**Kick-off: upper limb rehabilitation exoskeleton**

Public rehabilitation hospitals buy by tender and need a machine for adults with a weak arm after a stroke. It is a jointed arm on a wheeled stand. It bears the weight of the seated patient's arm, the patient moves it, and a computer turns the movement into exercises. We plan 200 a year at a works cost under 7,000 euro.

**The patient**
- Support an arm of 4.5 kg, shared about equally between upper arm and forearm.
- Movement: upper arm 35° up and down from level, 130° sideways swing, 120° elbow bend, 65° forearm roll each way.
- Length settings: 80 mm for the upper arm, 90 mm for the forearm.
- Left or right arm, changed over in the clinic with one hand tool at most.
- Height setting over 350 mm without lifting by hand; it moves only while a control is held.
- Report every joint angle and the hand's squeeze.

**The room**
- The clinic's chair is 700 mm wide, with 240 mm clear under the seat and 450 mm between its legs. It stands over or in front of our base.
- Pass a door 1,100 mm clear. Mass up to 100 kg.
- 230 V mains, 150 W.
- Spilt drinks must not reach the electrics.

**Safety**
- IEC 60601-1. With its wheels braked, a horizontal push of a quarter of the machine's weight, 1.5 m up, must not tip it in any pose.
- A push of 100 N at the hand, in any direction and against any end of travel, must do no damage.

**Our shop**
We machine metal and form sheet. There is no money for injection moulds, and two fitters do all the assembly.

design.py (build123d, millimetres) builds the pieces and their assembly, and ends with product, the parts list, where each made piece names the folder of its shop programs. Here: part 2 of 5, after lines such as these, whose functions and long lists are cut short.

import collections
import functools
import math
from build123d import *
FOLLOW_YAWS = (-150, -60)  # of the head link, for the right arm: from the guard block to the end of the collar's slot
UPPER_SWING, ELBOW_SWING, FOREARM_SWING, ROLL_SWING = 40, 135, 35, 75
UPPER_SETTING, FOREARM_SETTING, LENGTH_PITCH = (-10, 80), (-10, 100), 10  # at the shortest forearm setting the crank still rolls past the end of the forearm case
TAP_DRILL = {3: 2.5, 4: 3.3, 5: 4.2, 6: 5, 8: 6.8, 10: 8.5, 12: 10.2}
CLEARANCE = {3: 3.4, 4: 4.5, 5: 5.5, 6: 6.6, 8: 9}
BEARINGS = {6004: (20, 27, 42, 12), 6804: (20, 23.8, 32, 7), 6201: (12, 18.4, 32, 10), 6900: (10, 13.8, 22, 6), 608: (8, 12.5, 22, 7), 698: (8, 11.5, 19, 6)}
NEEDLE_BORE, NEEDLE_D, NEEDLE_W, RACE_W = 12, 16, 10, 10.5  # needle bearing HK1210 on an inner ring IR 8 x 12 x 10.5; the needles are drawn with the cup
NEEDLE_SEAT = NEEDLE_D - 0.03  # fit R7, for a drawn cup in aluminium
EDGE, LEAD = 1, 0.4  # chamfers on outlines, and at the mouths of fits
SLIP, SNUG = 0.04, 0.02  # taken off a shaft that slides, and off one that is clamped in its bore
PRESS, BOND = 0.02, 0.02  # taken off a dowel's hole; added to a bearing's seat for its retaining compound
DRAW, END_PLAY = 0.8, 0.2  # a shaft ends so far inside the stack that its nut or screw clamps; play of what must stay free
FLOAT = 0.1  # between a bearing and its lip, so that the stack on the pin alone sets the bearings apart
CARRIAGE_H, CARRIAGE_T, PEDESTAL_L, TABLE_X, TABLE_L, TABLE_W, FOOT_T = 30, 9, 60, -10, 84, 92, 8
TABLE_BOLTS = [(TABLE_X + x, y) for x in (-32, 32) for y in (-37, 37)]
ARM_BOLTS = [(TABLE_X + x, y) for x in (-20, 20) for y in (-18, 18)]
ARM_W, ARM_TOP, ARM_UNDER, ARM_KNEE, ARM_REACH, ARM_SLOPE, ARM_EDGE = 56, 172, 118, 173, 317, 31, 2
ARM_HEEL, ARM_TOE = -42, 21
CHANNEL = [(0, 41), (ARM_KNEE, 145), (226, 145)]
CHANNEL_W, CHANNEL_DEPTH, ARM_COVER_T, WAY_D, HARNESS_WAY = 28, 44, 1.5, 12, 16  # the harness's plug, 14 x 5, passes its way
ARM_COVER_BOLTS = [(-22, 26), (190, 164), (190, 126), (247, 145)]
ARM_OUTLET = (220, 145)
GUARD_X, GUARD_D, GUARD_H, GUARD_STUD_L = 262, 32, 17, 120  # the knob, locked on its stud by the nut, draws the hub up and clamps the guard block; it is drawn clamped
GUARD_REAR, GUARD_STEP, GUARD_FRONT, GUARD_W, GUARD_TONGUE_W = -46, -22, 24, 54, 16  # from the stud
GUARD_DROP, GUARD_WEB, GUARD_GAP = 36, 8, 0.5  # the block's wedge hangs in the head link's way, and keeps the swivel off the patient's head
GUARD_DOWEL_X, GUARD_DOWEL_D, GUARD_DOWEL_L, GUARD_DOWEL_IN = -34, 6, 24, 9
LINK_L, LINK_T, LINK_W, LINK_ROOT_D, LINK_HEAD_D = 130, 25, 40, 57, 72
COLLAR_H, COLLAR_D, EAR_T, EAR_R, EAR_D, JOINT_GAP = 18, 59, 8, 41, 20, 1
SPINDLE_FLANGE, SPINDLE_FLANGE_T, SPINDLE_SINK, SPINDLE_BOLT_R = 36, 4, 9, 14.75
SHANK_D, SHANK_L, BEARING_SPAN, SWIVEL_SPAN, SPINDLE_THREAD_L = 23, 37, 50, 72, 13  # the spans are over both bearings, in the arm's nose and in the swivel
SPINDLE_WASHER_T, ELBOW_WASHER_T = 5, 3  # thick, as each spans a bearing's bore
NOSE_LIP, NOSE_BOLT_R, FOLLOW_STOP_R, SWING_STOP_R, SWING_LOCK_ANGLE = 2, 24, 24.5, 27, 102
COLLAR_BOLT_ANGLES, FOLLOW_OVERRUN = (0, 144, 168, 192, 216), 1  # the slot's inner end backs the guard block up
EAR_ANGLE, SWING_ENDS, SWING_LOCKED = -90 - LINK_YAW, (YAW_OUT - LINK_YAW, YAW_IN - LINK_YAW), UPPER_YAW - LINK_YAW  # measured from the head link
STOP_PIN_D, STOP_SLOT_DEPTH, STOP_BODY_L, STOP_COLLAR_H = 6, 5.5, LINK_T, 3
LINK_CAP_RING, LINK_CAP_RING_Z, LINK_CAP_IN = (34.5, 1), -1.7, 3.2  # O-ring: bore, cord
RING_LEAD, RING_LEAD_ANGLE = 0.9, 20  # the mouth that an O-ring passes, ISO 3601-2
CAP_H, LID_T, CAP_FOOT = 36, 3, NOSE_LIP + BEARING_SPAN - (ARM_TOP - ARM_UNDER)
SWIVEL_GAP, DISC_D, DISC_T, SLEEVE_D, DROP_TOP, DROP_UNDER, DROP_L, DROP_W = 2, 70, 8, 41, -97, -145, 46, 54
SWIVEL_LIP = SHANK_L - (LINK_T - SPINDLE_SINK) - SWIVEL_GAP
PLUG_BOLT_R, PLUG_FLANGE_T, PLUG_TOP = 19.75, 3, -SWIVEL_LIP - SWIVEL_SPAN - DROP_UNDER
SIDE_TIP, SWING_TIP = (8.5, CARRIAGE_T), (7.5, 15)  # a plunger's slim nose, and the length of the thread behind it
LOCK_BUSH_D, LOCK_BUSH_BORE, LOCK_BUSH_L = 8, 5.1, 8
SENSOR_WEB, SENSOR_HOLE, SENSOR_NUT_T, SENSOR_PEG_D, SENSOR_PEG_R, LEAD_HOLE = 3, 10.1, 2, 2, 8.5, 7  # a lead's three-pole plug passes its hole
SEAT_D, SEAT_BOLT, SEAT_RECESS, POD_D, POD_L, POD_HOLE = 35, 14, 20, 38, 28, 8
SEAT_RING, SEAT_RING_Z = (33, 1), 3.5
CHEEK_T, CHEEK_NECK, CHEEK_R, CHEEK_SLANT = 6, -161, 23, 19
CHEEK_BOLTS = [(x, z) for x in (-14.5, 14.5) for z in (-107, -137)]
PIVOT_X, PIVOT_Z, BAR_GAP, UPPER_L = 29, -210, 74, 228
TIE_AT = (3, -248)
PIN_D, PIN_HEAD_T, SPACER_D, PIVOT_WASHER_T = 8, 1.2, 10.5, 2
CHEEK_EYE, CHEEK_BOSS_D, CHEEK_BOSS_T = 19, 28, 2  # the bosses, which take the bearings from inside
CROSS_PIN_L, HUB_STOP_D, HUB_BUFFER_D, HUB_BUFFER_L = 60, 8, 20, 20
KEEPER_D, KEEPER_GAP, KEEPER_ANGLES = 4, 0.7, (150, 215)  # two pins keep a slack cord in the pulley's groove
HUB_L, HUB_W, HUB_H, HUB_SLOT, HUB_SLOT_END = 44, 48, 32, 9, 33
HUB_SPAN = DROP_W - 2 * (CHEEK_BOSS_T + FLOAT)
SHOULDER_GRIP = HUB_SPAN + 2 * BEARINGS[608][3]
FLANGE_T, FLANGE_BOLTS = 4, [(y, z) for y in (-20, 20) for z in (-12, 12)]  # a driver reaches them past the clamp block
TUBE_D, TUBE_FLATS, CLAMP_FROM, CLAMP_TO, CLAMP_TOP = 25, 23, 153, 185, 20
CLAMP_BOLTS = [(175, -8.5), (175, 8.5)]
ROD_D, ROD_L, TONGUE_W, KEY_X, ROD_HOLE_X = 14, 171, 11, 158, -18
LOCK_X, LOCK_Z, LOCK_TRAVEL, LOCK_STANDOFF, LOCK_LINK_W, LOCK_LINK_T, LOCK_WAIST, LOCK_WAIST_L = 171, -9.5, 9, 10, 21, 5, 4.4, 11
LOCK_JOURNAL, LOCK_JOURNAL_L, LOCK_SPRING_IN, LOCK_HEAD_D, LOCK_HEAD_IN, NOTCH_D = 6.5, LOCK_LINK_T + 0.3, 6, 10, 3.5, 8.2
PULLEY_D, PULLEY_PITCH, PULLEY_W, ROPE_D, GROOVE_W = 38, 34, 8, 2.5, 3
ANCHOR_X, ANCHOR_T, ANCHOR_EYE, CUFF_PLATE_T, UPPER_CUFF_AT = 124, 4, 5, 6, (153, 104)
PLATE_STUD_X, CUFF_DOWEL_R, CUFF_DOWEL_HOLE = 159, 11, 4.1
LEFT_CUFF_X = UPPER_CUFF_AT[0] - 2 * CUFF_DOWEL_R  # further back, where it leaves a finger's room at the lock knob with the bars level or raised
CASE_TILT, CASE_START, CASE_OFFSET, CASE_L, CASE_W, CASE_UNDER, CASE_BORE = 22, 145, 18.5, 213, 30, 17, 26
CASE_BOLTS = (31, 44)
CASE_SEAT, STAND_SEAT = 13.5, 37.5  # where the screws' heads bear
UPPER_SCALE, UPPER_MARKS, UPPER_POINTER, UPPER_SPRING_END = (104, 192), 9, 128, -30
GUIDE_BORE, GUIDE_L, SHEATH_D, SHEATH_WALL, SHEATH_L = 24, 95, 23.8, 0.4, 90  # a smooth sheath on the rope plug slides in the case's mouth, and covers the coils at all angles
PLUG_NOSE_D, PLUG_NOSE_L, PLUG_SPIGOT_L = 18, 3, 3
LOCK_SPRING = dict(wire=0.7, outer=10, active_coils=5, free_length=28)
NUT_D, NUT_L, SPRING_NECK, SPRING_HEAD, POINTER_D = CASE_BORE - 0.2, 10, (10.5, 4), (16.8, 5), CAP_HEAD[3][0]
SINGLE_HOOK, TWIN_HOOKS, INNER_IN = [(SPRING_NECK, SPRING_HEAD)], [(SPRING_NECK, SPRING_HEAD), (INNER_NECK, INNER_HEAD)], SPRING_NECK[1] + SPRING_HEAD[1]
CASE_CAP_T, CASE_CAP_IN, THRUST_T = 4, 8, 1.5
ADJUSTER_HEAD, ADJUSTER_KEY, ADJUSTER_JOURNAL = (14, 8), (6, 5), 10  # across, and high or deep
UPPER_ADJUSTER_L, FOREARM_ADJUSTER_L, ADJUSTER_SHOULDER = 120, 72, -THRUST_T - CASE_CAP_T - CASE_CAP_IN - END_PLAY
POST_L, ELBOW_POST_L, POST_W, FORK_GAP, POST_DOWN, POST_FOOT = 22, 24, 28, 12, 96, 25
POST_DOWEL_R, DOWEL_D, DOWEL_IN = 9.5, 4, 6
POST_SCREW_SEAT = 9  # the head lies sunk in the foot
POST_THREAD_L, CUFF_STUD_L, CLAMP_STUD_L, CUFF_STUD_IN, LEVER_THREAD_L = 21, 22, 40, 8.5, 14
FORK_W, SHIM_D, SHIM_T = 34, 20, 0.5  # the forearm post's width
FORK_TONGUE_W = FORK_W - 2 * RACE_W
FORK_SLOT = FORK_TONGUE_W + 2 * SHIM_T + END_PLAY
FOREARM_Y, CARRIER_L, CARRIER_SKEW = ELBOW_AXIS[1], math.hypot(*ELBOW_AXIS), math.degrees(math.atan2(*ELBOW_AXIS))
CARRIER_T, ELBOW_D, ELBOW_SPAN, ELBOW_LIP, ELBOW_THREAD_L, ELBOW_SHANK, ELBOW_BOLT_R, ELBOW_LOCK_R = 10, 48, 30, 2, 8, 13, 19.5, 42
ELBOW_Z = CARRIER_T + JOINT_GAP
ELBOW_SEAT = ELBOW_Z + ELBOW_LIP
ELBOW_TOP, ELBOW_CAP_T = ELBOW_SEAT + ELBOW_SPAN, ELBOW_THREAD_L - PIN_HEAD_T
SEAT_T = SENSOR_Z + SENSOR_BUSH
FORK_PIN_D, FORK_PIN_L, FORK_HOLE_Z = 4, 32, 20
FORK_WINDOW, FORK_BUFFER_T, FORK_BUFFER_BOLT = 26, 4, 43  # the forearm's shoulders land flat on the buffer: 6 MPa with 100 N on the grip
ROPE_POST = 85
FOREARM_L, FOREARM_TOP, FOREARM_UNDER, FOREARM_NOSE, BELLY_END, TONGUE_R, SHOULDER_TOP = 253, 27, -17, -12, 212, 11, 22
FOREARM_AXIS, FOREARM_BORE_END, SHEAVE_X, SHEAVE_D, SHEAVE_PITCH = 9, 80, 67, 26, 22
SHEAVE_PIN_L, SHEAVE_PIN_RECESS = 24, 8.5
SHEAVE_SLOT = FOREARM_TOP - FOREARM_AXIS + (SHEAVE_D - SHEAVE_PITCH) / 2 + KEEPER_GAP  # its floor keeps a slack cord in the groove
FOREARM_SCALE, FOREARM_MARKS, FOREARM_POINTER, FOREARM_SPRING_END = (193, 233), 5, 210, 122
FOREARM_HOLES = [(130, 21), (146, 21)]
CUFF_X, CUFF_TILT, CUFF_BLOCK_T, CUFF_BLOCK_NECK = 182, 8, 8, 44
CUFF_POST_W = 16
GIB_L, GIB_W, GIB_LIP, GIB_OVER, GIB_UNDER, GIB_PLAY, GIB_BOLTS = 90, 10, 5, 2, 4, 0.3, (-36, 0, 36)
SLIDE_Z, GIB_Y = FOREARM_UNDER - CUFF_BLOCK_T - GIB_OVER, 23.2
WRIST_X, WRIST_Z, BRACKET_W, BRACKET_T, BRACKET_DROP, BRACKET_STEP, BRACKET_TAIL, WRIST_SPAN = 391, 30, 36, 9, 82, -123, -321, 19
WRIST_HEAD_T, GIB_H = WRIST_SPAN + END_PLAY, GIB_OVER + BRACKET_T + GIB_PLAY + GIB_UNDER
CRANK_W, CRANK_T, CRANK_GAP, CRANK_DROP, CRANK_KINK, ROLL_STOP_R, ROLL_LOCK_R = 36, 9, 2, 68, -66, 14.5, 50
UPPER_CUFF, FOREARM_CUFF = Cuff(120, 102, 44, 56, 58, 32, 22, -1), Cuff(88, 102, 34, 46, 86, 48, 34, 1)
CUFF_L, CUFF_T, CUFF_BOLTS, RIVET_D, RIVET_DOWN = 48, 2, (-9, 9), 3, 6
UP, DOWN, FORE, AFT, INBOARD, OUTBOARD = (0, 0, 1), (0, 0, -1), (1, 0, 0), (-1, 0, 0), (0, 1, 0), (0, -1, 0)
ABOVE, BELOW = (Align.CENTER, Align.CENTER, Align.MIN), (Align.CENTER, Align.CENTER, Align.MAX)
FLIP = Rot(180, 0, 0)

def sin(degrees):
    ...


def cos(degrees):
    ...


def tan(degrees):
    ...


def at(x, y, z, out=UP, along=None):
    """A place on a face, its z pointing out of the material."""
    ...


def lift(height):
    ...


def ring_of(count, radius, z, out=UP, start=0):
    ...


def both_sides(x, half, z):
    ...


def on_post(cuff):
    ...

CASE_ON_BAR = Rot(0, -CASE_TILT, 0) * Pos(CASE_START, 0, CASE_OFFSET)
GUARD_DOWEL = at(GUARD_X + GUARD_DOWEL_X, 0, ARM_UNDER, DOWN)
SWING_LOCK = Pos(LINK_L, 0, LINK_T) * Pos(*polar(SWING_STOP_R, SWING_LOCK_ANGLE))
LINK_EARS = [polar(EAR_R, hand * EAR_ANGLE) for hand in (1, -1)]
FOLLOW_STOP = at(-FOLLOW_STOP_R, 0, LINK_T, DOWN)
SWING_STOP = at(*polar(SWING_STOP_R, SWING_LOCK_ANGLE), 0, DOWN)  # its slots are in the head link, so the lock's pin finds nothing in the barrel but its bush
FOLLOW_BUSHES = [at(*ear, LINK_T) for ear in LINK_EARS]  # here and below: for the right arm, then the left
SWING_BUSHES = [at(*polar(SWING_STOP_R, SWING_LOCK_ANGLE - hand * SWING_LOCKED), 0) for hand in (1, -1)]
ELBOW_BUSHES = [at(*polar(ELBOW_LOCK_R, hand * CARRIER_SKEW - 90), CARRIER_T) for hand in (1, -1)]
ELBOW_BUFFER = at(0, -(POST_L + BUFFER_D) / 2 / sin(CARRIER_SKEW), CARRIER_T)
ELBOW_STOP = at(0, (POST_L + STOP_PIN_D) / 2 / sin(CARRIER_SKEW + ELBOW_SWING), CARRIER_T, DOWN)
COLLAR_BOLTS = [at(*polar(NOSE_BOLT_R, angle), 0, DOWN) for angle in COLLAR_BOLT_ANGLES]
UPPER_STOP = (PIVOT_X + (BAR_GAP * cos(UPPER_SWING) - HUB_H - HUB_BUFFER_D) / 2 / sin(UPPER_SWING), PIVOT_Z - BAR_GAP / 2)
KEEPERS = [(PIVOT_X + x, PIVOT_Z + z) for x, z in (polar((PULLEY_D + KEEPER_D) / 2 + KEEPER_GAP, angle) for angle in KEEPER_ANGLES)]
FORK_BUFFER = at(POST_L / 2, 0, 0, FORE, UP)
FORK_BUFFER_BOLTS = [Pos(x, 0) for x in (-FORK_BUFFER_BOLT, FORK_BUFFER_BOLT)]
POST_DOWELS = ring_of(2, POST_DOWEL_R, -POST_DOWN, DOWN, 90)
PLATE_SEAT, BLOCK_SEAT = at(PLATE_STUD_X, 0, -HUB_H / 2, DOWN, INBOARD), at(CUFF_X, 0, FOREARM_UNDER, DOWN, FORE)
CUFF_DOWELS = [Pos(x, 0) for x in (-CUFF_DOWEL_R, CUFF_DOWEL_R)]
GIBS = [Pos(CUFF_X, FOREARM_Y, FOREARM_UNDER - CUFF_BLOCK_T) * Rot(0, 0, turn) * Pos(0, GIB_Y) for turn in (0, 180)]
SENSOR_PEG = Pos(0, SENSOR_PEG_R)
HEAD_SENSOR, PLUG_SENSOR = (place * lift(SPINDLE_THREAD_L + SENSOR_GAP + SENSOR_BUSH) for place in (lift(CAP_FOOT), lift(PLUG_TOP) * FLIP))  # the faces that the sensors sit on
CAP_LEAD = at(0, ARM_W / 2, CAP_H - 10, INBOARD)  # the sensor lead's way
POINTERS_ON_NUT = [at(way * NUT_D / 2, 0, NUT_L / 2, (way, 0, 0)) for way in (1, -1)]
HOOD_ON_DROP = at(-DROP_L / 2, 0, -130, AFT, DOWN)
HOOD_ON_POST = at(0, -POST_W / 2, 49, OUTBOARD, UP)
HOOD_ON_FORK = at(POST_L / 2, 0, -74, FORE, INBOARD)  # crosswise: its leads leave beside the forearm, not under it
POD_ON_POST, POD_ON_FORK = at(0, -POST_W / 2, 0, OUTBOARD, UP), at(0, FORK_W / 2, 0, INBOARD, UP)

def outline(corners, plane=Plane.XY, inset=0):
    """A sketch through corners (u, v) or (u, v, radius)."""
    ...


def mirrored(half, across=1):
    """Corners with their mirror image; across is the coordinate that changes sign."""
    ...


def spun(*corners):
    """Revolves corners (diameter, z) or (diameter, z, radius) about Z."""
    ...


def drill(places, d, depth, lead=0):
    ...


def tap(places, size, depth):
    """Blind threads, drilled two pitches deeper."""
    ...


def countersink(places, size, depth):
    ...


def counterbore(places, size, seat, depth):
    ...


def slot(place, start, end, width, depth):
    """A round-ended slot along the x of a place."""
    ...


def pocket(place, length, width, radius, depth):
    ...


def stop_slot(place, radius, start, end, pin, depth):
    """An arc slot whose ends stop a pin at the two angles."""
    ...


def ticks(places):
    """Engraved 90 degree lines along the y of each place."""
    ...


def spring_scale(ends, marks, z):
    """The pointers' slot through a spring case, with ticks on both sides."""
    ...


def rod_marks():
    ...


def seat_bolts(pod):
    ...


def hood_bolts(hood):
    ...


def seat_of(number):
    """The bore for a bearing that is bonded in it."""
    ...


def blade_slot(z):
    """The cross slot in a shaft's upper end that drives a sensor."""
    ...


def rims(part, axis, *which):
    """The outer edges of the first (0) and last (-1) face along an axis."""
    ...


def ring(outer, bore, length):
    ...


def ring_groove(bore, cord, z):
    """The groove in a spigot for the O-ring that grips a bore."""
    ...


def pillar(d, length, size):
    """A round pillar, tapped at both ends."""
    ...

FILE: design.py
def make_foot_plate():
    with BuildPart() as part:
        with BuildSketch(), Locations((TABLE_X, 0)):
            RectangleRounded(TABLE_L, TABLE_W, 5)
        extrude(amount=FOOT_T)
        chamfer(rims(part, Axis.Z, 0, -1), EDGE)
        drill([at(*spot, FOOT_T) for spot in TABLE_BOLTS], CLEARANCE[6], FOOT_T)
        countersink([at(*spot, 0, DOWN) for spot in ARM_BOLTS], 6, FOOT_T)
        drill([lift(FOOT_T)], HARNESS_WAY, FOOT_T)
    return part.part


def arm_profile(foot, end, *radius):
    """Corners of the swing arm's side outline, from its nose round to its nose."""
    heel, toe = ARM_TOP - (ARM_KNEE - ARM_HEEL) * tan(ARM_SLOPE), ARM_UNDER - (ARM_KNEE - ARM_TOE) * tan(ARM_SLOPE)
    return [(end, ARM_TOP, *radius), (ARM_KNEE, ARM_TOP, 20), (ARM_HEEL, heel, 35), (ARM_HEEL, foot, *radius), (ARM_TOE, foot, *radius), (ARM_TOE, toe, 14), (ARM_KNEE, ARM_UNDER, 20), (end, ARM_UNDER, *radius)]


def make_swing_arm():
    half = ARM_W / 2
    top, under = at(ARM_REACH, 0, ARM_TOP), at(ARM_REACH, 0, ARM_UNDER, DOWN, FORE)
    with BuildPart() as part:
        extrude(outline(arm_profile(0, ARM_REACH), Plane.XZ), half, both=True)
        with BuildSketch(Plane(top)):
            with BuildLine():
                nose = ThreePointArc((0, -half), (half, 0), (0, half))
                Line(nose @ 1, nose @ 0)
            make_face()
        extrude(amount=ARM_UNDER - ARM_TOP)
        flanks = [edge for edge in part.edges() if abs(edge.center().Y) > half - 0.1 and edge.center().Z > 0.1 and edge.center().X < ARM_REACH - 0.1]
        fillet(flanks + [edge for edge in part.edges().filter_by(GeomType.CIRCLE) if edge.center().X > ARM_REACH], ARM_EDGE)
        with BuildSketch(Plane.XZ.offset(-half)):
            for a, b in zip(CHANNEL, CHANNEL[1:]):
                SlotCenterPoint((Vector(a) + Vector(b)) / 2, b, CHANNEL_W)
        extrude(amount=CHANNEL_DEPTH, mode=Mode.SUBTRACT)
        tap([at(x, half, z, INBOARD) for x, z in ARM_COVER_BOLTS], 3, 8)
        tap([at(*spot, 0, DOWN) for spot in ARM_BOLTS], 6, 14)
        drill([at(0, 0, 0, DOWN)], HARNESS_WAY, CHANNEL[0][1])
        drill([top], BEARINGS[6004][2], ARM_TOP - ARM_UNDER - NOSE_LIP, LEAD)
        drill([under], BEARINGS[6004][2] - 5, NOSE_LIP)
        tap([top * place for place in ring_of(3, NOSE_BOLT_R, 0, start=60)], 3, 11)
        tap([Pos(ARM_REACH, 0, ARM_UNDER) * place for place in COLLAR_BOLTS], 3, 11)
        drill([at(GUARD_X, 0, ARM_TOP)], 8.5, ARM_TOP - ARM_UNDER)
        drill([GUARD_DOWEL], GUARD_DOWEL_D - PRESS, GUARD_DOWEL_IN + 1)
    return part.part


def make_arm_cover(edge=LEAD):
    with BuildPart() as part:
        extrude(outline(arm_profile(8, GUARD_X - 6, 8), inset=ARM_EDGE), ARM_COVER_T)
        if edge:
            chamfer(rims(part, Axis.Z, 0), edge)
        drill([at(*spot, ARM_COVER_T) for spot in ARM_COVER_BOLTS], CLEARANCE[3], ARM_COVER_T)
        drill([at(*ARM_OUTLET, ARM_COVER_T)], HARNESS_WAY, ARM_COVER_T)
    return part.part


def make_guard_hub():
    """A saddle nut, whose slot takes the guard block's tongue."""
    with BuildPart() as part:
        spun((0, -GUARD_H), (GUARD_D - 2 * EDGE, -GUARD_H), (GUARD_D, EDGE - GUARD_H), (GUARD_D, -GUARD_GAP), (0, -GUARD_GAP))
        Box(GUARD_D + 2, GUARD_TONGUE_W + END_PLAY, GUARD_WEB, align=BELOW, mode=Mode.SUBTRACT)
        drill([lift(0)], 8, GUARD_H)
    return part.part


def beside_link(x):
    """Half the guard block's width at x, where the head link's flank lies flat on it."""
    angle = 180 + FOLLOW_YAWS[0]
    return (ARM_REACH - GUARD_X - x) * tan(angle) - LINK_W / 2 / cos(angle)


def make_guard_pad():
    """The guard block: one flank of its wedge stops the head link for the right arm, the other for the left."""
    half, tongue, nose = GUARD_W / 2, GUARD_TONGUE_W / 2, GUARD_D / 2 + GUARD_GAP
    corner = GUARD_STEP - (half - beside_link(GUARD_STEP)) / tan(180 + FOLLOW_YAWS[0])
    plan = [(GUARD_REAR, half, 10), (corner, half, 3), (GUARD_STEP, beside_link(GUARD_STEP), 2), (GUARD_STEP, tongue, 4.5), (GUARD_FRONT, tongue, 2)]
    side = [(GUARD_REAR, 0), (GUARD_REAR, -GUARD_DROP), (GUARD_STEP, -GUARD_DROP), (GUARD_STEP, -GUARD_WEB), (nose, -GUARD_WEB), (nose, -GUARD_H), (GUARD_FRONT, -GUARD_H), (GUARD_FRONT, 0)]
    with BuildPart() as part:
        extrude(outline(mirrored(plan)), -GUARD_DROP)
        extrude(outline(side, Plane.XZ), GUARD_W, both=True, mode=Mode.INTERSECT)
        chamfer(rims(part, Axis.Z, 0), EDGE)
        drill([lift(0)], 8.5, GUARD_WEB)
        drill([at(GUARD_DOWEL_X, 0, 0)], GUARD_DOWEL_D + 0.1, GUARD_DOWEL_L - GUARD_DOWEL_IN + 1, LEAD)
    return part.part


# ---- Head link and swivel
def make_lock_collar():
    with BuildPart() as part:
        with BuildSketch() as plan:
            Circle(COLLAR_D / 2)
            SlotCenterToCenter(2 * EAR_R, EAR_D, rotation=90)
            fillet([v for v in plan.vertices() if abs(abs(v.X) - EAR_D / 2) < 0.1 and abs(v.Y) < COLLAR_D / 2], 7)
        extrude(amount=EAR_T)
        Cylinder(COLLAR_D / 2 - EDGE, COLLAR_H, align=ABOVE)
        drill([lift(COLLAR_H)], SHANK_D + 1, COLLAR_H)
        drill([at(0, y, EAR_T) for y in (-EAR_R, EAR_R)], 10, EAR_T)  # M10 x 1 plunger
        countersink(COLLAR_BOLTS, 3, COLLAR_H)
        for hand in (1, -1):
            stop_slot(at(0, 0, 0, DOWN, AFT), FOLLOW_STOP_R, *sorted(hand * yaw for yaw in (FOLLOW_YAWS[0] - FOLLOW_OVERRUN, FOLLOW_YAWS[1])), STOP_PIN_D, STOP_SLOT_DEPTH)
    return part.part


def make_head_link():
    seats, recess = [at(0, 0, 0, DOWN, FORE), at(LINK_L, 0, LINK_T)], SPINDLE_FLANGE + 0.5
    with BuildPart() as part:
        with BuildSketch():
            Circle(LINK_ROOT_D / 2)
            with Locations((LINK_L, 0)):
                Circle(LINK_HEAD_D / 2)
            Rectangle(LINK_L, LINK_W, align=(Align.MIN, Align.CENTER))
            for ear in [*LINK_EARS, (-FOLLOW_STOP_R, 0)]:
                SlotCenterPoint(Vector(ear) / 2, ear, EAR_D)
            offset(amount=7)  # out and in again rounds the inside corners
            offset(amount=-7)
        extrude(amount=LINK_T)
        chamfer(rims(part, Axis.Z, 0, -1), EDGE)
        drill(seats, recess, SPINDLE_SINK)
        with Locations(seats[1]):
            Cone(recess / 2, recess / 2 + RING_LEAD * tan(RING_LEAD_ANGLE), RING_LEAD, align=BELOW, mode=Mode.SUBTRACT)
        drill([seat * lift(-SPINDLE_SINK) for seat in seats], SHANK_D, LINK_T, LEAD)
        tap([seat * place for seat in seats for place in ring_of(3, SPINDLE_BOLT_R, -SPINDLE_SINK)], 3, 8)
        drill(FOLLOW_BUSHES, LOCK_BUSH_D - PRESS, LOCK_BUSH_L + 1)
        drill([SWING_LOCK], 10, SWING_TIP[1] + 1)  # M10 x 1 plungers
        drill([SWING_LOCK], 9, SWING_TIP[1] + 3)
        drill([SWING_LOCK], SWING_TIP[0] + 0.1, LINK_T)
        drill([FOLLOW_STOP * FLIP], 10, LINK_T)
        for hand in (1, -1):
            stop_slot(Pos(LINK_L, 0) * Rot(0, 0, SWING_LOCK_ANGLE) * FLIP, SWING_STOP_R, *sorted(hand * end for end in SWING_ENDS), STOP_PIN_D, STOP_SLOT_DEPTH - SWIVEL_GAP + JOINT_GAP)
    return part.part


def make_shoulder_spindle(span=BEARING_SPAN):
    journal, shoulder = BEARINGS[6004][0] - SNUG, SHANK_L + span - DRAW
    end = SHANK_L + span + SPINDLE_THREAD_L
    shank = SHANK_D - SNUG
    with BuildPart() as part:
        spun((0, -SPINDLE_FLANGE_T), (SPINDLE_FLANGE, -SPINDLE_FLANGE_T), (SPINDLE_FLANGE, 0), (shank, 0), (shank, SHANK_L - LEAD), (shank - 2 * LEAD, SHANK_L), (journal, SHANK_L),
             (journal, shoulder - LEAD), (journal - 2 * LEAD, shoulder), (12, shoulder), (12, end - 1), (10, end), (0, end))  # M12 x 1
        drill(ring_of(3, SPINDLE_BOLT_R, 0), CLEARANCE[3], SPINDLE_FLANGE_T)
        blade_slot(end)
    return part.part


def make_swivel_spindle():
    return make_shoulder_spindle(SWIVEL_SPAN)


def make_spindle_washer():
    return ring(23.5, 12.5, SPINDLE_WASHER_T)  # its nut is tightened to 15 N m


def bearing_spacer(number, span):
    _, _, outside, width = BEARINGS[number]
    return ring(outside - 0.2, outside - 4, span - 2 * width)


def bearing_sleeve(number, span):
    """Between the inner rings, so that the spindle's nut is tightened on solid metal."""
    bore, _, _, width = BEARINGS[number]
    return ring(bore + 3.5, bore + 0.1, span - 2 * width)


def make_nose_sleeve():
    return bearing_sleeve(6004, BEARING_SPAN)


def make_swivel_sleeve():
    return bearing_sleeve(6804, SWIVEL_SPAN)


def make_elbow_sleeve():
    return bearing_sleeve(6201, ELBOW_SPAN)


def make_wrist_sleeve():
    return bearing_sleeve(6900, WRIST_SPAN)


def make_nose_spacer():
    return bearing_spacer(6004, BEARING_SPAN)


def make_swivel_spacer():
    return bearing_spacer(6804, SWIVEL_SPAN)


def make_elbow_spacer():
    return bearing_spacer(6201, ELBOW_SPAN)


def make_head_cap():
    spigot, room, web = BEARINGS[6004][2] - 0.1, 37, HEAD_SENSOR.position.Z
    with BuildPart() as part:
        spun((room, CAP_FOOT), (spigot - 2 * LEAD, CAP_FOOT), (spigot, CAP_FOOT + LEAD), (spigot, 0), (ARM_W, 0), (ARM_W, CAP_H), (room, CAP_H),
             (room, web), (SENSOR_HOLE, web), (SENSOR_HOLE, web - SENSOR_WEB), (room, web - SENSOR_WEB))
        drill(ring_of(3, NOSE_BOLT_R, CAP_H, start=60), CLEARANCE[3], CAP_H)
        drill([HEAD_SENSOR * SENSOR_PEG], SENSOR_PEG_D, SENSOR_WEB)
        drill([CAP_LEAD], LEAD_HOLE, 11)
    return part.part

def make_head_lid():
    with BuildPart() as part:
        Cylinder(ARM_W / 2 + EDGE, LID_T, align=ABOVE)
        chamfer(rims(part, Axis.Z, 0, -1), LEAD)
        countersink(ring_of(3, NOSE_BOLT_R, LID_T, start=60), 3, LID_T)
    return part.part


def make_link_cap():
    recess = SPINDLE_FLANGE + 0.5
    spigot = recess - 0.2
    with BuildPart() as part:
        spun((0, -LINK_CAP_IN), (spigot - 2 * LEAD, -LINK_CAP_IN), (spigot, LEAD - LINK_CAP_IN), (spigot, 0), (38, 0), (38, 1.5), (32, 3), (0, 3))
        ring_groove(recess, LINK_CAP_RING[1], LINK_CAP_RING_Z)
    return part.part


def swivel_blank():
    stock, bore = math.ceil(math.hypot(DROP_L, DROP_W)) + 1, BEARINGS[6804][2]
    with BuildPart() as part:
        spun((SHANK_D + 4, 0), (DISC_D - 2 * EDGE, 0), (DISC_D, -EDGE), (DISC_D, -DISC_T), (SLEEVE_D, -DISC_T), (SLEEVE_D, DROP_TOP), (stock, DROP_TOP), (stock, DROP_UNDER),
             (bore + 2 * LEAD, DROP_UNDER), (bore, DROP_UNDER + LEAD), (bore, -SWIVEL_LIP), (SHANK_D + 4, -SWIVEL_LIP))
    return part.part


def make_swivel_barrel():
    with BuildPart() as part:
        add(swivel_blank())
        with BuildSketch(Plane.XY.offset(DROP_TOP)):
            Circle(DISC_D)
            Rectangle(DROP_L, DROP_W, mode=Mode.SUBTRACT)
        extrude(amount=DROP_UNDER - DROP_TOP, mode=Mode.SUBTRACT)
        tap([place for x, z in CHEEK_BOLTS for place in both_sides(x, DROP_W / 2, z)], 4, 11.5)
        tap(ring_of(2, PLUG_BOLT_R, DROP_UNDER, DOWN, 90), 3, 8)
        drill(hood_bolts(HOOD_ON_DROP), 3, 10)
        drill(SWING_BUSHES, LOCK_BUSH_D - PRESS, DISC_T)
        drill([SWING_STOP * FLIP], 10, DISC_T)  # M10 x 1 plunger
    return part.part


def make_swivel_plug():
    d, room, web = BEARINGS[6804][2] - 0.1, 27, PLUG_SENSOR.position.Z
    with BuildPart() as part:
        spun((room, -PLUG_FLANGE_T), (DROP_L, -PLUG_FLANGE_T), (DROP_L, 0), (d, 0), (d, PLUG_TOP - LEAD), (d - 2 * LEAD, PLUG_TOP), (room, PLUG_TOP),
             (room, web + SENSOR_WEB), (SENSOR_HOLE, web + SENSOR_WEB), (SENSOR_HOLE, web), (room, web))
        drill(ring_of(2, PLUG_BOLT_R, 0, start=90), CLEARANCE[3], PLUG_FLANGE_T)
        drill([PLUG_SENSOR * SENSOR_PEG], SENSOR_PEG_D, SENSOR_WEB)
    return part.part


# ---- Drop link and upper arm
def make_outer_cheek():
    half, front = DROP_L / 2, PIVOT_X + CHEEK_R
    tip = PIVOT_Z - BAR_GAP - CHEEK_R / tan(CHEEK_SLANT / 2)
    with BuildPart() as part:
        extrude(outline([(-half, DROP_TOP, 2), (-half, tip + (front + half) / tan(CHEEK_SLANT), 20), (front, tip, CHEEK_R), (front, CHEEK_NECK - front + half, 14), (half, CHEEK_NECK, 14), (half, DROP_TOP, 2)]), CHEEK_T)
        chamfer(rims(part, Axis.Z, -1), EDGE)
        countersink([at(*spot, CHEEK_T) for spot in CHEEK_BOLTS], 4, CHEEK_T)
        drill([at(*TIE_AT, CHEEK_T)], CLEARANCE[4], CHEEK_T)
        seats, stop = [at(PIVOT_X, PIVOT_Z - k * BAR_GAP, -CHEEK_BOSS_T, DOWN) for k in (0, 1)], at(*UPPER_STOP, -CHEEK_BOSS_T, DOWN)
        for places, d in ((seats, CHEEK_BOSS_D), ([stop], 2 * HUB_STOP_D)):
            with Locations(*places):
                Cylinder(d / 2, CHEEK_BOSS_T, align=BELOW)
        drill(seats, seat_of(608), BEARINGS[608][3], LEAD)
        drill(seats, CHEEK_EYE, CHEEK_BOSS_T + CHEEK_T)
        pin_in = (CROSS_PIN_L - DROP_W + 1) / 2
        drill([stop], HUB_STOP_D + BOND, CHEEK_BOSS_T + pin_in)
        drill([at(*spot, 0, DOWN) for spot in KEEPERS], KEEPER_D + 0.1, pin_in)
    return part.part


def make_inner_cheek():
    with BuildPart() as part:
        add(make_outer_cheek())
        mirror(about=Plane.XY, mode=Mode.REPLACE)
    return part.part


def make_cheek_tie():
    return pillar(10, DROP_W, 4)


def pivot_pin(bore, grip):
    """Its head bears on one inner ring at z = 0, and an M5 screw in its end, through a washer, on the other."""
    d, head, end = bore - SNUG, bore + SPACER_D - PIN_D, DRAW - grip
    with BuildPart() as part:
        spun((0, end), (d - 2 * LEAD, end), (d, end + LEAD), (d, 0), (head, 0), (head, PIN_HEAD_T), (0, PIN_HEAD_T))
        tap([at(0, 0, end, DOWN)], 5, 9)
        blade_slot(PIN_HEAD_T)
    return part.part


def make_shoulder_pin():
    return pivot_pin(PIN_D, SHOULDER_GRIP)


def make_pivot_pin():
    return pivot_pin(PIN_D, POST_W)


def make_forearm_pin():
    return pivot_pin(PIN_D, FORK_W)


def make_wrist_pin():
    return pivot_pin(BEARINGS[6900][0], WRIST_SPAN + CRANK_GAP + CRANK_T)


def make_pivot_washer():
    return ring(SPACER_D, 5.3, PIVOT_WASHER_T)


def make_pivot_spacer():
    return ring(SPACER_D, PIN_D + 0.1, (POST_W - TONGUE_W) / 2 - BEARINGS[698][3])


def make_bar_hub():
    with BuildPart() as part:
        with BuildSketch(Plane.XZ):
            Circle(HUB_H / 2)
            Rectangle(HUB_L, HUB_H, align=(Align.MIN, Align.CENTER))
        extrude(amount=HUB_W / 2, both=True)
        slot(lift(HUB_H / 2), -HUB_H, HUB_SLOT_END - HUB_SLOT / 2, HUB_SLOT, HUB_H)
        with Locations(*both_sides(0, HUB_W / 2, 0)):  # these bear on the inner rings
            Cylinder(SPACER_D / 2 + EDGE / 2, (HUB_SPAN - HUB_W) / 2, align=ABOVE)
        drill(both_sides(0, HUB_SPAN / 2, 0), PIN_D, HUB_SPAN / 2, LEAD)
        tap([at(HUB_L, *spot, FORE) for spot in FLANGE_BOLTS], 4, 10)
    return part.part


def sheave(outside, pitch, *bore):
    """A wheel with a round groove for the cord; bore: the corners of its hole, downward."""
    half = PULLEY_W / 2
    with BuildPart() as part:
        spun((outside - 2 * LEAD, -half), (outside, LEAD - half), (outside, half - LEAD), (outside - 2 * LEAD, half), *bore)
        with BuildSketch(Plane.XZ), Locations(((pitch - ROPE_D) / 2, 0)):
            SlotOverall(outside, GROOVE_W, align=(Align.MIN, Align.CENTER))
        revolve(axis=Axis.Z, mode=Mode.SUBTRACT)
    return part.part


def make_shoulder_pulley():
    seat, lip, half = seat_of(6900), -BEARINGS[6900][3] / 2, PULLEY_W / 2
    return sheave(PULLEY_D, PULLEY_PITCH, (seat, half), (seat, lip), (20, lip), (20, -half))


def make_pulley_bush():
    """The pulley's journal, which the shoulder pin clamps in the hub's fork."""
    bore, inner, _, width = BEARINGS[6900]
    d, collar, half = bore - SNUG, math.floor(inner), (HUB_SLOT - FLOAT) / 2
    with BuildPart() as part:
        spun((PIN_D + 0.1, -half), (d, -half), (d, width / 2), (collar, width / 2), (collar, half), (PIN_D + 0.1, half))
    return part.part


def make_forearm_pulley():
    return sheave(SHEAVE_D, SHEAVE_PITCH, (6.1, PULLEY_W / 2), (6.1, -PULLEY_W / 2))


def make_slot_disc():
    return ring(HUB_H + 3, PIN_D + 0.1, HUB_SLOT - FLOAT)


def bar_blank():
    flange, block = math.ceil(math.hypot(HUB_W, HUB_H)), math.ceil(math.hypot(HUB_H, 2 * CLAMP_TOP))
    steps = [(HUB_L, ROD_D), (HUB_L, flange), (HUB_L + FLANGE_T, flange), (HUB_L + FLANGE_T, TUBE_D), (CLAMP_FROM, TUBE_D), (CLAMP_FROM, block), (CLAMP_TO, block), (CLAMP_TO, ROD_D + 2 * LEAD), (CLAMP_TO - LEAD, ROD_D)]
    with BuildPart() as part:
        revolve(outline([(x, d / 2) for x, d in steps]), Axis.X)
    return part.part


def make_outer_bar():
    half = HUB_H / 2
    lock = at(LOCK_X, -half, LOCK_Z, OUTBOARD)
    with BuildPart() as part:
        add(bar_blank())
        for start, end, width, top in ((HUB_L, HUB_L + FLANGE_T, HUB_W, half), (CLAMP_FROM, CLAMP_TO, HUB_H, CLAMP_TOP)):
            with BuildSketch(Plane.YZ.offset(start)):
                Circle(HUB_W)
                with Locations((0, -half)):
                    Rectangle(width, half + top, align=(Align.CENTER, Align.MIN), mode=Mode.SUBTRACT)
            extrude(amount=end - start, mode=Mode.SUBTRACT)
        for way in (-1, 1):
            slot(at(0, way * half, 0, (0, way, 0), FORE), HUB_L + 22, CLAMP_FROM - 10, 13, half - TUBE_FLATS / 2)
        drill([at(HUB_L, *spot, AFT) for spot in FLANGE_BOLTS], CLEARANCE[4], FLANGE_T)
        drill([lock], PIN_D, HUB_H)
        drill([lock], LOCK_SPRING["outer"] + 0.5, LOCK_SPRING_IN)
        drill([lock * lift(-HUB_H) * FLIP], LOCK_HEAD_D + 0.5, LOCK_HEAD_IN)
        tap([at(*spot, CLAMP_TOP) for spot in CLAMP_BOLTS], 5, 10)
        drill([PLATE_SEAT], 6, half)
        drill([PLATE_SEAT * place for place in CUFF_DOWELS], DOWEL_D - PRESS, DOWEL_IN)
        drill([at(KEY_X, half, 0, INBOARD)], 4, half)
    return part.part


def make_sliding_rod():
    r, eye = (ROD_D - SLIP) / 2, 22
    settings = range(UPPER_SETTING[0], UPPER_SETTING[1] + 1, LENGTH_PITCH)
    with BuildPart() as part:
        with BuildSketch(Plane.YZ.offset(PIN_D)):
            Circle(r)
        extrude(amount=-ROD_L - PIN_D)
        with Locations(*both_sides(0, TONGUE_W / 2, 0)):
            Box(ROD_D, 2 * eye, ROD_D, align=ABOVE, mode=Mode.SUBTRACT)
        with Locations(at(0, 0.5 - ROD_D / 2, 0, OUTBOARD, FORE)):  # the flat of the scale
            Box(2 * ROD_L, ROD_D, ROD_D, align=ABOVE, mode=Mode.SUBTRACT)
        drill([at(0, -ROD_D, 0, OUTBOARD)], PIN_D, 2 * ROD_D)
        drill([at(ROD_HOLE_X, -ROD_D, 0, OUTBOARD)], 3, 2 * ROD_D)
        drill([at(LOCK_X - UPPER_L - setting, -ROD_D, LOCK_Z, OUTBOARD) for setting in settings], NOTCH_D, 2 * ROD_D)
        slot(at(KEY_X - UPPER_L, ROD_D / 2, 0, INBOARD, FORE), 0.2 - UPPER_SETTING[1], -0.2 - UPPER_SETTING[0], 4.4, 2)
        ticks(rod_marks())
    return part.part


def make_lock_pin():
    """Pushed in, its waist frees the rod; let go, the waist's cone leads the nearest notch home"""
    d, head, journal, end = PIN_D - SLIP, LOCK_STANDOFF + HUB_H - LOCK_HEAD_IN, LOCK_JOURNAL - 0.1, -LOCK_JOURNAL_L
    near, far = (LOCK_STANDOFF + HUB_H / 2 - LOCK_TRAVEL + way * LOCK_WAIST_L / 2 for way in (-1, 1))
    cone = (d - LOCK_WAIST) / 2
    with BuildPart() as part:
        spun((0, end), (journal - 0.6, end), (journal, end + 0.3), (journal, 0), (d, 0), (d, near), (LOCK_WAIST, near + cone, 1), (LOCK_WAIST, far - cone, 1), (d, far),
             (d, head), (LOCK_HEAD_D, head), (LOCK_HEAD_D, head + 2), (0, head + 2))
        tap([at(0, 0, end, DOWN)], 4, 10)
    return part.part


def make_lock_link():
    with BuildPart() as part:
        with BuildSketch():
            SlotCenterToCenter(BAR_GAP, LOCK_LINK_W)
        extrude(amount=LOCK_LINK_T)
        chamfer(rims(part, Axis.Z, -1), EDGE)
        drill([at(x, 0, LOCK_LINK_T) for x in (-BAR_GAP / 2, BAR_GAP / 2)], LOCK_JOURNAL, LOCK_LINK_T)
        drill([lift(LOCK_LINK_T)], CLEARANCE[4], LOCK_LINK_T)
    return part.part


def make_lock_knob():
    d, length = 13, 20
    with BuildPart() as part:
        spun((0, 0), (d, 0), (d, length, 2), (0, length))
        tap([at(0, 0, 0, DOWN)], 4, 10)
    return part.part


def stud_holes(seats, depth):
    """Through a plate that a knob clamps: the holes for a stud and its two dowels."""
    drill(seats, CLEARANCE[6], depth)
    drill([seat * place for seat in seats for place in CUFF_DOWELS], CUFF_DOWEL_HOLE, depth)


def make_cuff_plate():
    (x, y), half, end = UPPER_CUFF_AT, HUB_H / 2, UPPER_CUFF.post_l / 2 + 2
    plan = [(CLAMP_FROM - 4, -half, 3), (CLAMP_TO - 4, -half, 3), (CLAMP_TO - 4, 2 * half, 20), (x + end, y + 10, 5), (LEFT_CUFF_X - end, y + 10, 5), (LEFT_CUFF_X - end, y - 10, 5),
            (x - 12, y - 24, 20)]
    with BuildPart() as part:
        extrude(outline(plan), CUFF_PLATE_T)
        stud_holes([lift(half) * PLATE_SEAT, at(x, y, CUFF_PLATE_T), at(LEFT_CUFF_X, y, CUFF_PLATE_T)], CUFF_PLATE_T)
    return part.part


def make_cord_anchor():
    with BuildPart() as part:
        extrude(outline(mirrored([(ANCHOR_X - 8, 7, 6), (CLAMP_FROM + 12, 15, 10), (CLAMP_TO - 4, 15, 3)])), ANCHOR_T)
        drill([at(*spot, ANCHOR_T) for spot in CLAMP_BOLTS], CLEARANCE[5], ANCHOR_T)
        drill([at(ANCHOR_X, 0, ANCHOR_T), at(ANCHOR_X, 0, 0, DOWN)], ANCHOR_EYE, ANCHOR_T / 2, 1.5)  # the cord is tied through this eye
    return part.part


def make_case_stand():
    def under_case(x):
        return (CASE_OFFSET - CASE_UNDER) / cos(CASE_TILT) + x * tan(CASE_TILT)

    with BuildPart() as part:
        extrude(outline([(CLAMP_FROM, CLAMP_TOP), (CLAMP_TO, CLAMP_TOP), (CLAMP_TO, under_case(CLAMP_TO)), (CLAMP_FROM, under_case(CLAMP_FROM))], Plane.XZ), CASE_W / 2, both=True)
        top = under_case(CLAMP_TO)
        counterbore([at(*spot, top) for spot in CLAMP_BOLTS], 5, top - CLAMP_TOP - STAND_SEAT, top)
        tap([CASE_ON_BAR * at(x, 0, -CASE_UNDER) for x in CASE_BOLTS], 4, 10)
    return part.part


def make_spring_case():
    half = CASE_W / 2
    with BuildPart() as part:
        extrude(outline([(-half, -CASE_UNDER), (half, -CASE_UNDER), (half, half), (-half, half)], Plane.YZ), CASE_L)
        chamfer(part.edges().filter_by(Axis.X), EDGE)
        drill([at(0, 0, 0, AFT)], GUIDE_BORE, GUIDE_L, LEAD)
        drill([at(CASE_L, 0, 0, FORE)], CASE_BORE, CASE_L - GUIDE_L)
        with Locations(at(GUIDE_L, 0, 0, FORE)):  # the drill's point leads the sheath in
            Cone(0, CASE_BORE / 2, CASE_BORE / 2 / tan(59), align=BELOW, mode=Mode.SUBTRACT)
        spring_scale(UPPER_SCALE, UPPER_MARKS, 0)
        drill([at(x, 0, half) for x in CASE_BOLTS], 10.5, half + CASE_SEAT)  # the key's way
        countersink([at(x, 0, -CASE_SEAT) for x in CASE_BOLTS], 4, CASE_UNDER)
        drill([at(CASE_L - CASE_CAP_IN / 2, 0, -CASE_UNDER, DOWN)], 3, CASE_UNDER)
    return part.part


def make_case_cap():
    spigot, flange, bore = CASE_BORE - SLIP, CASE_W - 1, ADJUSTER_JOURNAL
    with BuildPart() as part:
        spun((bore, -CASE_CAP_IN), (spigot - 2 * LEAD, -CASE_CAP_IN), (spigot, LEAD - CASE_CAP_IN), (spigot, 0), (flange, 0), (flange, CASE_CAP_T - EDGE), (flange - 2 * EDGE, CASE_CAP_T), (bore, CASE_CAP_T))
    return part.part


def adjuster(length):
    """An M8 screw with a key socket; its collar nut seats on the journal's shoulder and leaves the cap free."""
    (head, height), (key, depth), journal, shoulder = ADJUSTER_HEAD, ADJUSTER_KEY, ADJUSTER_JOURNAL - 2 * SLIP, ADJUSTER_SHOULDER
    with BuildPart() as part:
        spun((0, -length), (6.4, -length), (8, 0.8 - length), (8, shoulder - 2), (6.2, shoulder - 2), (6.2, shoulder), (journal, shoulder), (journal, 0),
             (head, 0), (head, height - EDGE), (head - 2 * EDGE, height), (key - 0.1, height), (key - 0.1, height - depth), (0, height - depth - key / 2 / tan(70)))
        key_socket(height, key, depth)
    return part.part


def make_upper_adjuster():
    return adjuster(UPPER_ADJUSTER_L)


def make_forearm_adjuster():
    return adjuster(FOREARM_ADJUSTER_L)


def spring_end(body, bore, hooks):
    """A body's corners down to z = 0, and below it a neck and a head for each spring, whose coned end is hooked there."""
    corners, z = [(bore, body[0][1]), *body], 0
    for (neck, neck_l), (head, head_l) in hooks:
        end = z - neck_l - head_l
        corners += [(neck, z), (neck, z - neck_l), (head, z - neck_l), (head, end + EDGE), (head - 2 * EDGE, end)]
        z = end
    spun(*corners, (bore, z))


def hooks_length(hooks):
    return sum(length for hook in hooks for _, length in hook)


def make_spring_nut(hooks=SINGLE_HOOK):
    with BuildPart() as part:
        spring_end([(NUT_D - 2 * LEAD, NUT_L), (NUT_D, NUT_L - LEAD), (NUT_D, 0)], 8, hooks)
        tap(POINTERS_ON_NUT, 3, 5)
    return part.part


def make_upper_nut():
    return make_spring_nut(TWIN_HOOKS)


def cord_plug(body, hooks):
    """A cord is fed in through the spring's nut, whose thread its stopper knot passes, until the knot bears on the last head."""
    with BuildPart() as part:
        spring_end(body, 3, hooks)
        drill([lift(body[0][1]), at(0, 0, -hooks_length(hooks), DOWN)], 3, 1, 0.5)
    return part.part


def make_rope_plug():
    d = CASE_BORE - 0.4
    return cord_plug([(d - 2 * LEAD, PLUG_NOSE_L), (d, PLUG_NOSE_L - LEAD), (d, 0)], SINGLE_HOOK)


def make_upper_plug():
    spigot = SHEATH_D - 2 * SHEATH_WALL - 0.1
    return cord_plug([(PLUG_NOSE_D, PLUG_SPIGOT_L + PLUG_NOSE_L), (SHEATH_D, PLUG_SPIGOT_L + EDGE), (SHEATH_D, PLUG_SPIGOT_L), (spigot, PLUG_SPIGOT_L), (spigot, 0)], TWIN_HOOKS)


def make_spring_sheath():
    return ring(SHEATH_D, SHEATH_D - 2 * SHEATH_WALL, SHEATH_L)  # tube 15/16 inch


def make_lock_spring():
    return ring(LOCK_SPRING["outer"], LOCK_SPRING["outer"] - 2 * LOCK_SPRING["wire"], LOCK_STANDOFF + LOCK_SPRING_IN)


# ---- Elbow
def post(length, width, top, windows, gap, pod, hood):
    """An upright with a round top, forked at each window (from, to)."""
    with BuildPart() as part:
        with BuildSketch(Plane.XZ), Locations((0, top)):
            Circle(length / 2)
            Rectangle(length, top + POST_DOWN, align=(Align.CENTER, Align.MAX))
        extrude(amount=width / 2, both=True)
        chamfer(rims(part, Axis.Y, 0, -1), EDGE)
        for low, high in windows:
            pocket(at(length / 2, 0, (low + high) / 2, FORE, UP), high - low, gap, 4.5, length)
        drill(seat_bolts(pod), 3, width / 2)
        tap(hood_bolts(hood), 3, 7)
        tap([at(0, 0, -POST_DOWN, DOWN)], 8, POST_THREAD_L)
        drill(POST_DOWELS, DOWEL_D - PRESS, DOWEL_IN)
    return part.part


def make_elbow_post():
    """Its bearings lie flush, on lips that also guide the spacers."""
    seats = [place for z in (0, BAR_GAP) for place in both_sides(0, POST_W / 2, z)]
    _, _, outside, width = BEARINGS[698]
    with BuildPart() as part:
        add(post(ELBOW_POST_L, POST_W, BAR_GAP + 2, [(-24, 24), (BAR_GAP - 24, BAR_GAP + 24)], FORK_GAP, POD_ON_POST, HOOD_ON_POST))
        drill(seats, seat_of(698), width + FLOAT, LEAD)
        drill(seats, outside - 2, width + 0.6)
        drill(seats, SPACER_D + 0.5, POST_W / 2)
    return part.part


def make_forearm_post():
    with BuildPart() as part:
        add(post(POST_L, FORK_W, ROPE_POST - 3, [(-FORK_WINDOW, FORK_WINDOW), (ROPE_POST - 32, ROPE_POST + 24)], FORK_SLOT, POD_ON_FORK, HOOD_ON_FORK))
        drill(both_sides(0, FORK_W / 2, 0), NEEDLE_SEAT, FORK_W / 2, LEAD)
        drill(both_sides(0, FORK_W / 2, ROPE_POST), FORK_PIN_D - PRESS, FORK_W / 2, LEAD)
        drill([at(0, -FORK_W / 2, z, OUTBOARD) for z in (-FORK_HOLE_Z, FORK_HOLE_Z)], TAP_DRILL[4], NEEDLE_W + 1)
        tap([FORK_BUFFER * place for place in FORK_BUFFER_BOLTS], 3, 8)
    return part.part


def make_fork_buffer():
    with BuildPart() as part:
        with BuildSketch():
            RectangleRounded(2 * FORK_BUFFER_BOLT + 12, CASE_W, 3)
            RectangleRounded(2 * FORK_WINDOW, FORK_SLOT, 1, mode=Mode.SUBTRACT)
        extrude(amount=FORK_BUFFER_T)
        drill([lift(FORK_BUFFER_T) * place for place in FORK_BUFFER_BOLTS], CLEARANCE[3], FORK_BUFFER_T)
    return part.part


def post_seat(y, *turns):
    """In a foot, the holes for a post's screw, and for its dowels at each turn."""
    counterbore([at(0, y, 0, DOWN)], 8, POST_SCREW_SEAT, POST_FOOT)
    drill([Pos(0, y) * place for turn in turns for place in ring_of(2, POST_DOWEL_R, POST_FOOT, start=90 + turn)], DOWEL_D + SLIP, DOWEL_IN + 1, LEAD)


def make_elbow_carrier():
    half, waist, tail = ELBOW_D / 2, POST_L / 2 - 0.5, ELBOW_STOP.position.Y + 11
    plan = [(9, tail, 7), (half, 5, 20), (half, -ELBOW_LOCK_R - 3, 7), (waist, -ELBOW_LOCK_R - 12, 7), (waist, -CARRIER_L)]
    with BuildPart() as part:
        with BuildSketch() as sketch:
            add(outline(mirrored(plan, 0)))
            with Locations((0, -CARRIER_L)):
                Circle(POST_W / 2)
            fillet([v for v in sketch.vertices() if abs(abs(v.X) - waist) < 0.1 and v.Y < POST_W / 2 - CARRIER_L], 7)
        extrude(amount=CARRIER_T)
        with Locations((0, -CARRIER_L)):
            Cylinder(POST_W / 2, POST_FOOT, align=ABOVE)
        Cylinder(math.floor(BEARINGS[6201][1]) / 2, ELBOW_SEAT, align=ABOVE)
        post_seat(-CARRIER_L, CARRIER_SKEW, -CARRIER_SKEW)
        drill([at(0, 0, 0, DOWN)], ELBOW_SHANK + 9, 2)
        drill([at(0, 0, 2, DOWN)], ELBOW_SHANK, ELBOW_SEAT, LEAD)
        drill(ELBOW_BUSHES, LOCK_BUSH_D - PRESS, CARRIER_T)
        drill([ELBOW_BUFFER], 6, CARRIER_T)
        drill([ELBOW_STOP * FLIP], 10, CARRIER_T)  # M10 x 1 plunger
    return part.part


def make_elbow_barrel():
    with BuildPart() as part:
        with BuildSketch(Plane.XY.offset(ELBOW_Z)) as plan:
            Circle((ELBOW_D + EDGE) / 2)
            Rectangle(POST_L, FOREARM_Y, align=(Align.CENTER, Align.MAX))
            fillet([v for v in plan.vertices() if -FOREARM_Y + 1 < v.Y < -1], 8)
        extrude(amount=POST_FOOT - ELBOW_Z)
        with BuildSketch() as foot, Locations((0, -FOREARM_Y)):
            Rectangle(POST_L, FORK_W)
            chamfer(foot.vertices(), EDGE)
        extrude(amount=POST_FOOT)
        with Locations(lift(ELBOW_TOP)):
            Cylinder(ELBOW_D / 2, ELBOW_TOP - POST_FOOT, align=BELOW)
        post_seat(-FOREARM_Y, 0)
        drill([lift(ELBOW_TOP)], BEARINGS[6201][2], ELBOW_SPAN, LEAD)
        drill([lift(ELBOW_SEAT)], BEARINGS[6201][2] - 4, ELBOW_LIP)
        tap(ring_of(3, ELBOW_BOLT_R, ELBOW_TOP, start=90), 3, 10.5)
        drill([at(0, -ELBOW_LOCK_R, POST_FOOT)], 10, POST_FOOT)  # M10 x 1 plunger
    return part.part


def make_elbow_cap():
    """Clamps the outer rings on the barrel's lip, and carries the sensor."""
    with BuildPart() as part:
        spun((SEAT_RECESS, 0), (ELBOW_D, 0), (ELBOW_D, ELBOW_CAP_T - LEAD), (ELBOW_D - 2 * LEAD, ELBOW_CAP_T), (SEAT_RECESS, ELBOW_CAP_T))
        drill([at(0, 0, 0, DOWN)], BEARINGS[6201][2] - 4, 0.5)
        countersink(ring_of(3, ELBOW_BOLT_R, ELBOW_CAP_T, start=90), 3, ELBOW_CAP_T)
        drill(seat_bolts(lift(ELBOW_CAP_T)), 3, ELBOW_CAP_T)
    return part.part


def make_elbow_spindle():
    journal, shank = BEARINGS[6201][0] - SNUG, ELBOW_SHANK - SNUG
    shoulder, end = ELBOW_TOP - DRAW, ELBOW_TOP + ELBOW_THREAD_L
    with BuildPart() as part:
        spun((0, 0), (ELBOW_SHANK + 8, 0), (ELBOW_SHANK + 8, 2), (shank, 2), (shank, ELBOW_SEAT - 1), (journal, ELBOW_SEAT - 0.5),
             (journal, shoulder - LEAD), (journal - 2 * LEAD, shoulder), (8, shoulder), (8, end - 0.7), (6.6, end), (0, end))  # M8 x 1
        blade_slot(end)
    return part.part


def make_elbow_washer():
    return ring(17, 8.5, ELBOW_WASHER_T)


def make_sensor_seat():
    d, web = SEAT_D - 0.1, SEAT_T - SENSOR_WEB
    with BuildPart() as part:
        spun((SEAT_RECESS, 0), (d, 0), (d, SEAT_T - LEAD), (d - 2 * LEAD, SEAT_T), (SENSOR_HOLE, SEAT_T), (SENSOR_HOLE, web), (SEAT_RECESS, web))
        ring_groove(SEAT_D, SEAT_RING[1], SEAT_RING_Z)
        drill([lift(SEAT_T) * SENSOR_PEG], SENSOR_PEG_D, SENSOR_WEB)
        drill(seat_bolts(lift(SEAT_T)), CLEARANCE[3], SEAT_T)
    return part.part


def make_sensor_cap():
    with BuildPart() as part:
        spun((SEAT_D + 2 * LEAD, 0), (POD_D, 0), (POD_D, POD_L, 2), (0, POD_L), (0, POD_L - 2), (SEAT_D, POD_L - 2), (SEAT_D, LEAD))
        drill([at(0, -POD_HOLE, POD_L)], LEAD_HOLE, 2)
    return part.part

# ---- Forearm, wrist and cuffs
def on_shoulder(z, *radius):
    """A corner on the forearm's slanted shoulders, one of which lies flat on the fork's buffer at each end of the swing."""
    return ((POST_L / 2 + FORK_BUFFER_T + abs(z) * sin(FOREARM_SWING)) / cos(FOREARM_SWING), z, *radius)


def make_forearm_case():
    half, sheave_z = CASE_W / 2, FOREARM_AXIS + SHEAVE_PITCH / 2
    side = [(-TONGUE_R, -TONGUE_R, 10), on_shoulder(-TONGUE_R, 4.5), on_shoulder(FOREARM_UNDER, 1.5), (BELLY_END, FOREARM_UNDER, 3), (BELLY_END + 6, FOREARM_NOSE, 9), (FOREARM_L, FOREARM_NOSE),
            (FOREARM_L, FOREARM_TOP), (SHEAVE_X - 6, FOREARM_TOP, 10), on_shoulder(SHOULDER_TOP, 3), on_shoulder(TONGUE_R, 4.5), (-TONGUE_R, TONGUE_R, 10)]
    relief = mirrored([(-2 * TONGUE_R, FOREARM_TOP), on_shoulder(FOREARM_TOP), on_shoulder(0)])
    with BuildPart() as part:
        extrude(outline(side, Plane.XZ), half, both=True)
        chamfer(rims(part, Axis.Y, 0, -1), EDGE)
        for way in (1, -1):
            extrude(outline(relief, Plane.XZ.offset(way * FORK_TONGUE_W / 2)), way * half, mode=Mode.SUBTRACT)
        drill(both_sides(0, FORK_TONGUE_W / 2, 0), PIN_D, FORK_TONGUE_W / 2, LEAD)
        drill([at(FOREARM_L, 0, FOREARM_AXIS, FORE)], CASE_BORE, FOREARM_L - FOREARM_BORE_END)
        with Locations(at(FOREARM_BORE_END, 0, FOREARM_AXIS, FORE)):  # the drill's point
            Cone(0, CASE_BORE / 2, CASE_BORE / 2 / tan(59), align=BELOW, mode=Mode.SUBTRACT)
        slot(lift(FOREARM_TOP), 40, FOREARM_BORE_END + 2, PULLEY_W + 0.4, SHEAVE_SLOT)
        drill([at(SHEAVE_X, -half, sheave_z, OUTBOARD)], 6 - PRESS, CASE_W)
        drill([at(SHEAVE_X, -half, sheave_z, OUTBOARD)], SHEAVE_PIN_RECESS, (CASE_W - SHEAVE_PIN_L) / 2)
        spring_scale(FOREARM_SCALE, FOREARM_MARKS, FOREARM_AXIS)
        drill([at(x, -half, z, OUTBOARD) for x, z in FOREARM_HOLES], 3, 4)
        pocket(at(92, 0, FOREARM_UNDER, DOWN, FORE), 110, CASE_W - 8, 6.5, 11)  # lightening
        drill([BLOCK_SEAT], 6, FOREARM_AXIS - FOREARM_UNDER)
        drill([BLOCK_SEAT * place for place in CUFF_DOWELS], DOWEL_D - PRESS, DOWEL_IN)
        drill([at(FOREARM_L - CASE_CAP_IN / 2, 0, FOREARM_NOSE, DOWN)], 3, FOREARM_AXIS - FOREARM_NOSE)
    return part.part


def gib_bolts(z):
    return [gib * at(x, 0, z, DOWN) for gib in GIBS for x in GIB_BOLTS]


def make_cuff_block():
    rear, front, near, far = CUFF_X - GIB_L / 2, CUFF_X + GIB_L / 2, FOREARM_Y - GIB_Y - GIB_W / 2, FOREARM_Y + GIB_Y + GIB_W / 2
    neck, under = (CUFF_X - CUFF_BLOCK_NECK / 2, CUFF_X + CUFF_BLOCK_NECK / 2), FOREARM_UNDER - CUFF_BLOCK_T
    plan = [(neck[0], -CASE_W / 2, 3), (neck[1], -CASE_W / 2, 3), (neck[1], near - 18, 10), (front, near, 3), (front, far, 3), (rear, far, 3), (rear, near, 3), (neck[0], near - 18, 10)]
    with BuildPart() as part:
        extrude(outline(plan, Plane.XY.offset(under)), CUFF_BLOCK_T)
        stud_holes([at(CUFF_X, y, FOREARM_UNDER) for y in (0, FOREARM_Y)], CUFF_BLOCK_T)
        drill(gib_bolts(0), 4, CUFF_BLOCK_T)
    return part.part


def make_slide_gib():
    """A channel round one edge of the wrist bracket's tail."""
    back, lip = GIB_W / 2, -GIB_W / 2 - GIB_LIP
    section = [(back, 0), (lip, 0), (lip, -GIB_OVER), (-back, -GIB_OVER), (-back, GIB_UNDER - GIB_H), (lip, GIB_UNDER - GIB_H), (lip, -GIB_H), (back, -GIB_H)]
    with BuildPart() as part:
        extrude(outline(section, Plane.YZ), GIB_L / 2, both=True)
        drill([at(x, 0, 0) for x in GIB_BOLTS], CLEARANCE[4], GIB_H)
    return part.part


def make_cuff_post(cuff=FOREARM_CUFF):
    half = cuff.post_l / 2
    with BuildPart() as part:
        extrude(outline([(-half, 0), (half, 0), (half, cuff.post_h + half * tan(CUFF_TILT)), (-half, cuff.post_h - half * tan(CUFF_TILT))], Plane.XZ), CUFF_POST_W / 2, both=True)
        tap([on_post(cuff) * Pos(x, 0) for x in CUFF_BOLTS], 4, 8)
        drill([FLIP * place for place in CUFF_DOWELS], DOWEL_D - PRESS, DOWEL_IN)
        tap([at(0, 0, 0, DOWN)], 6, CUFF_STUD_IN + 2)
    return part.part
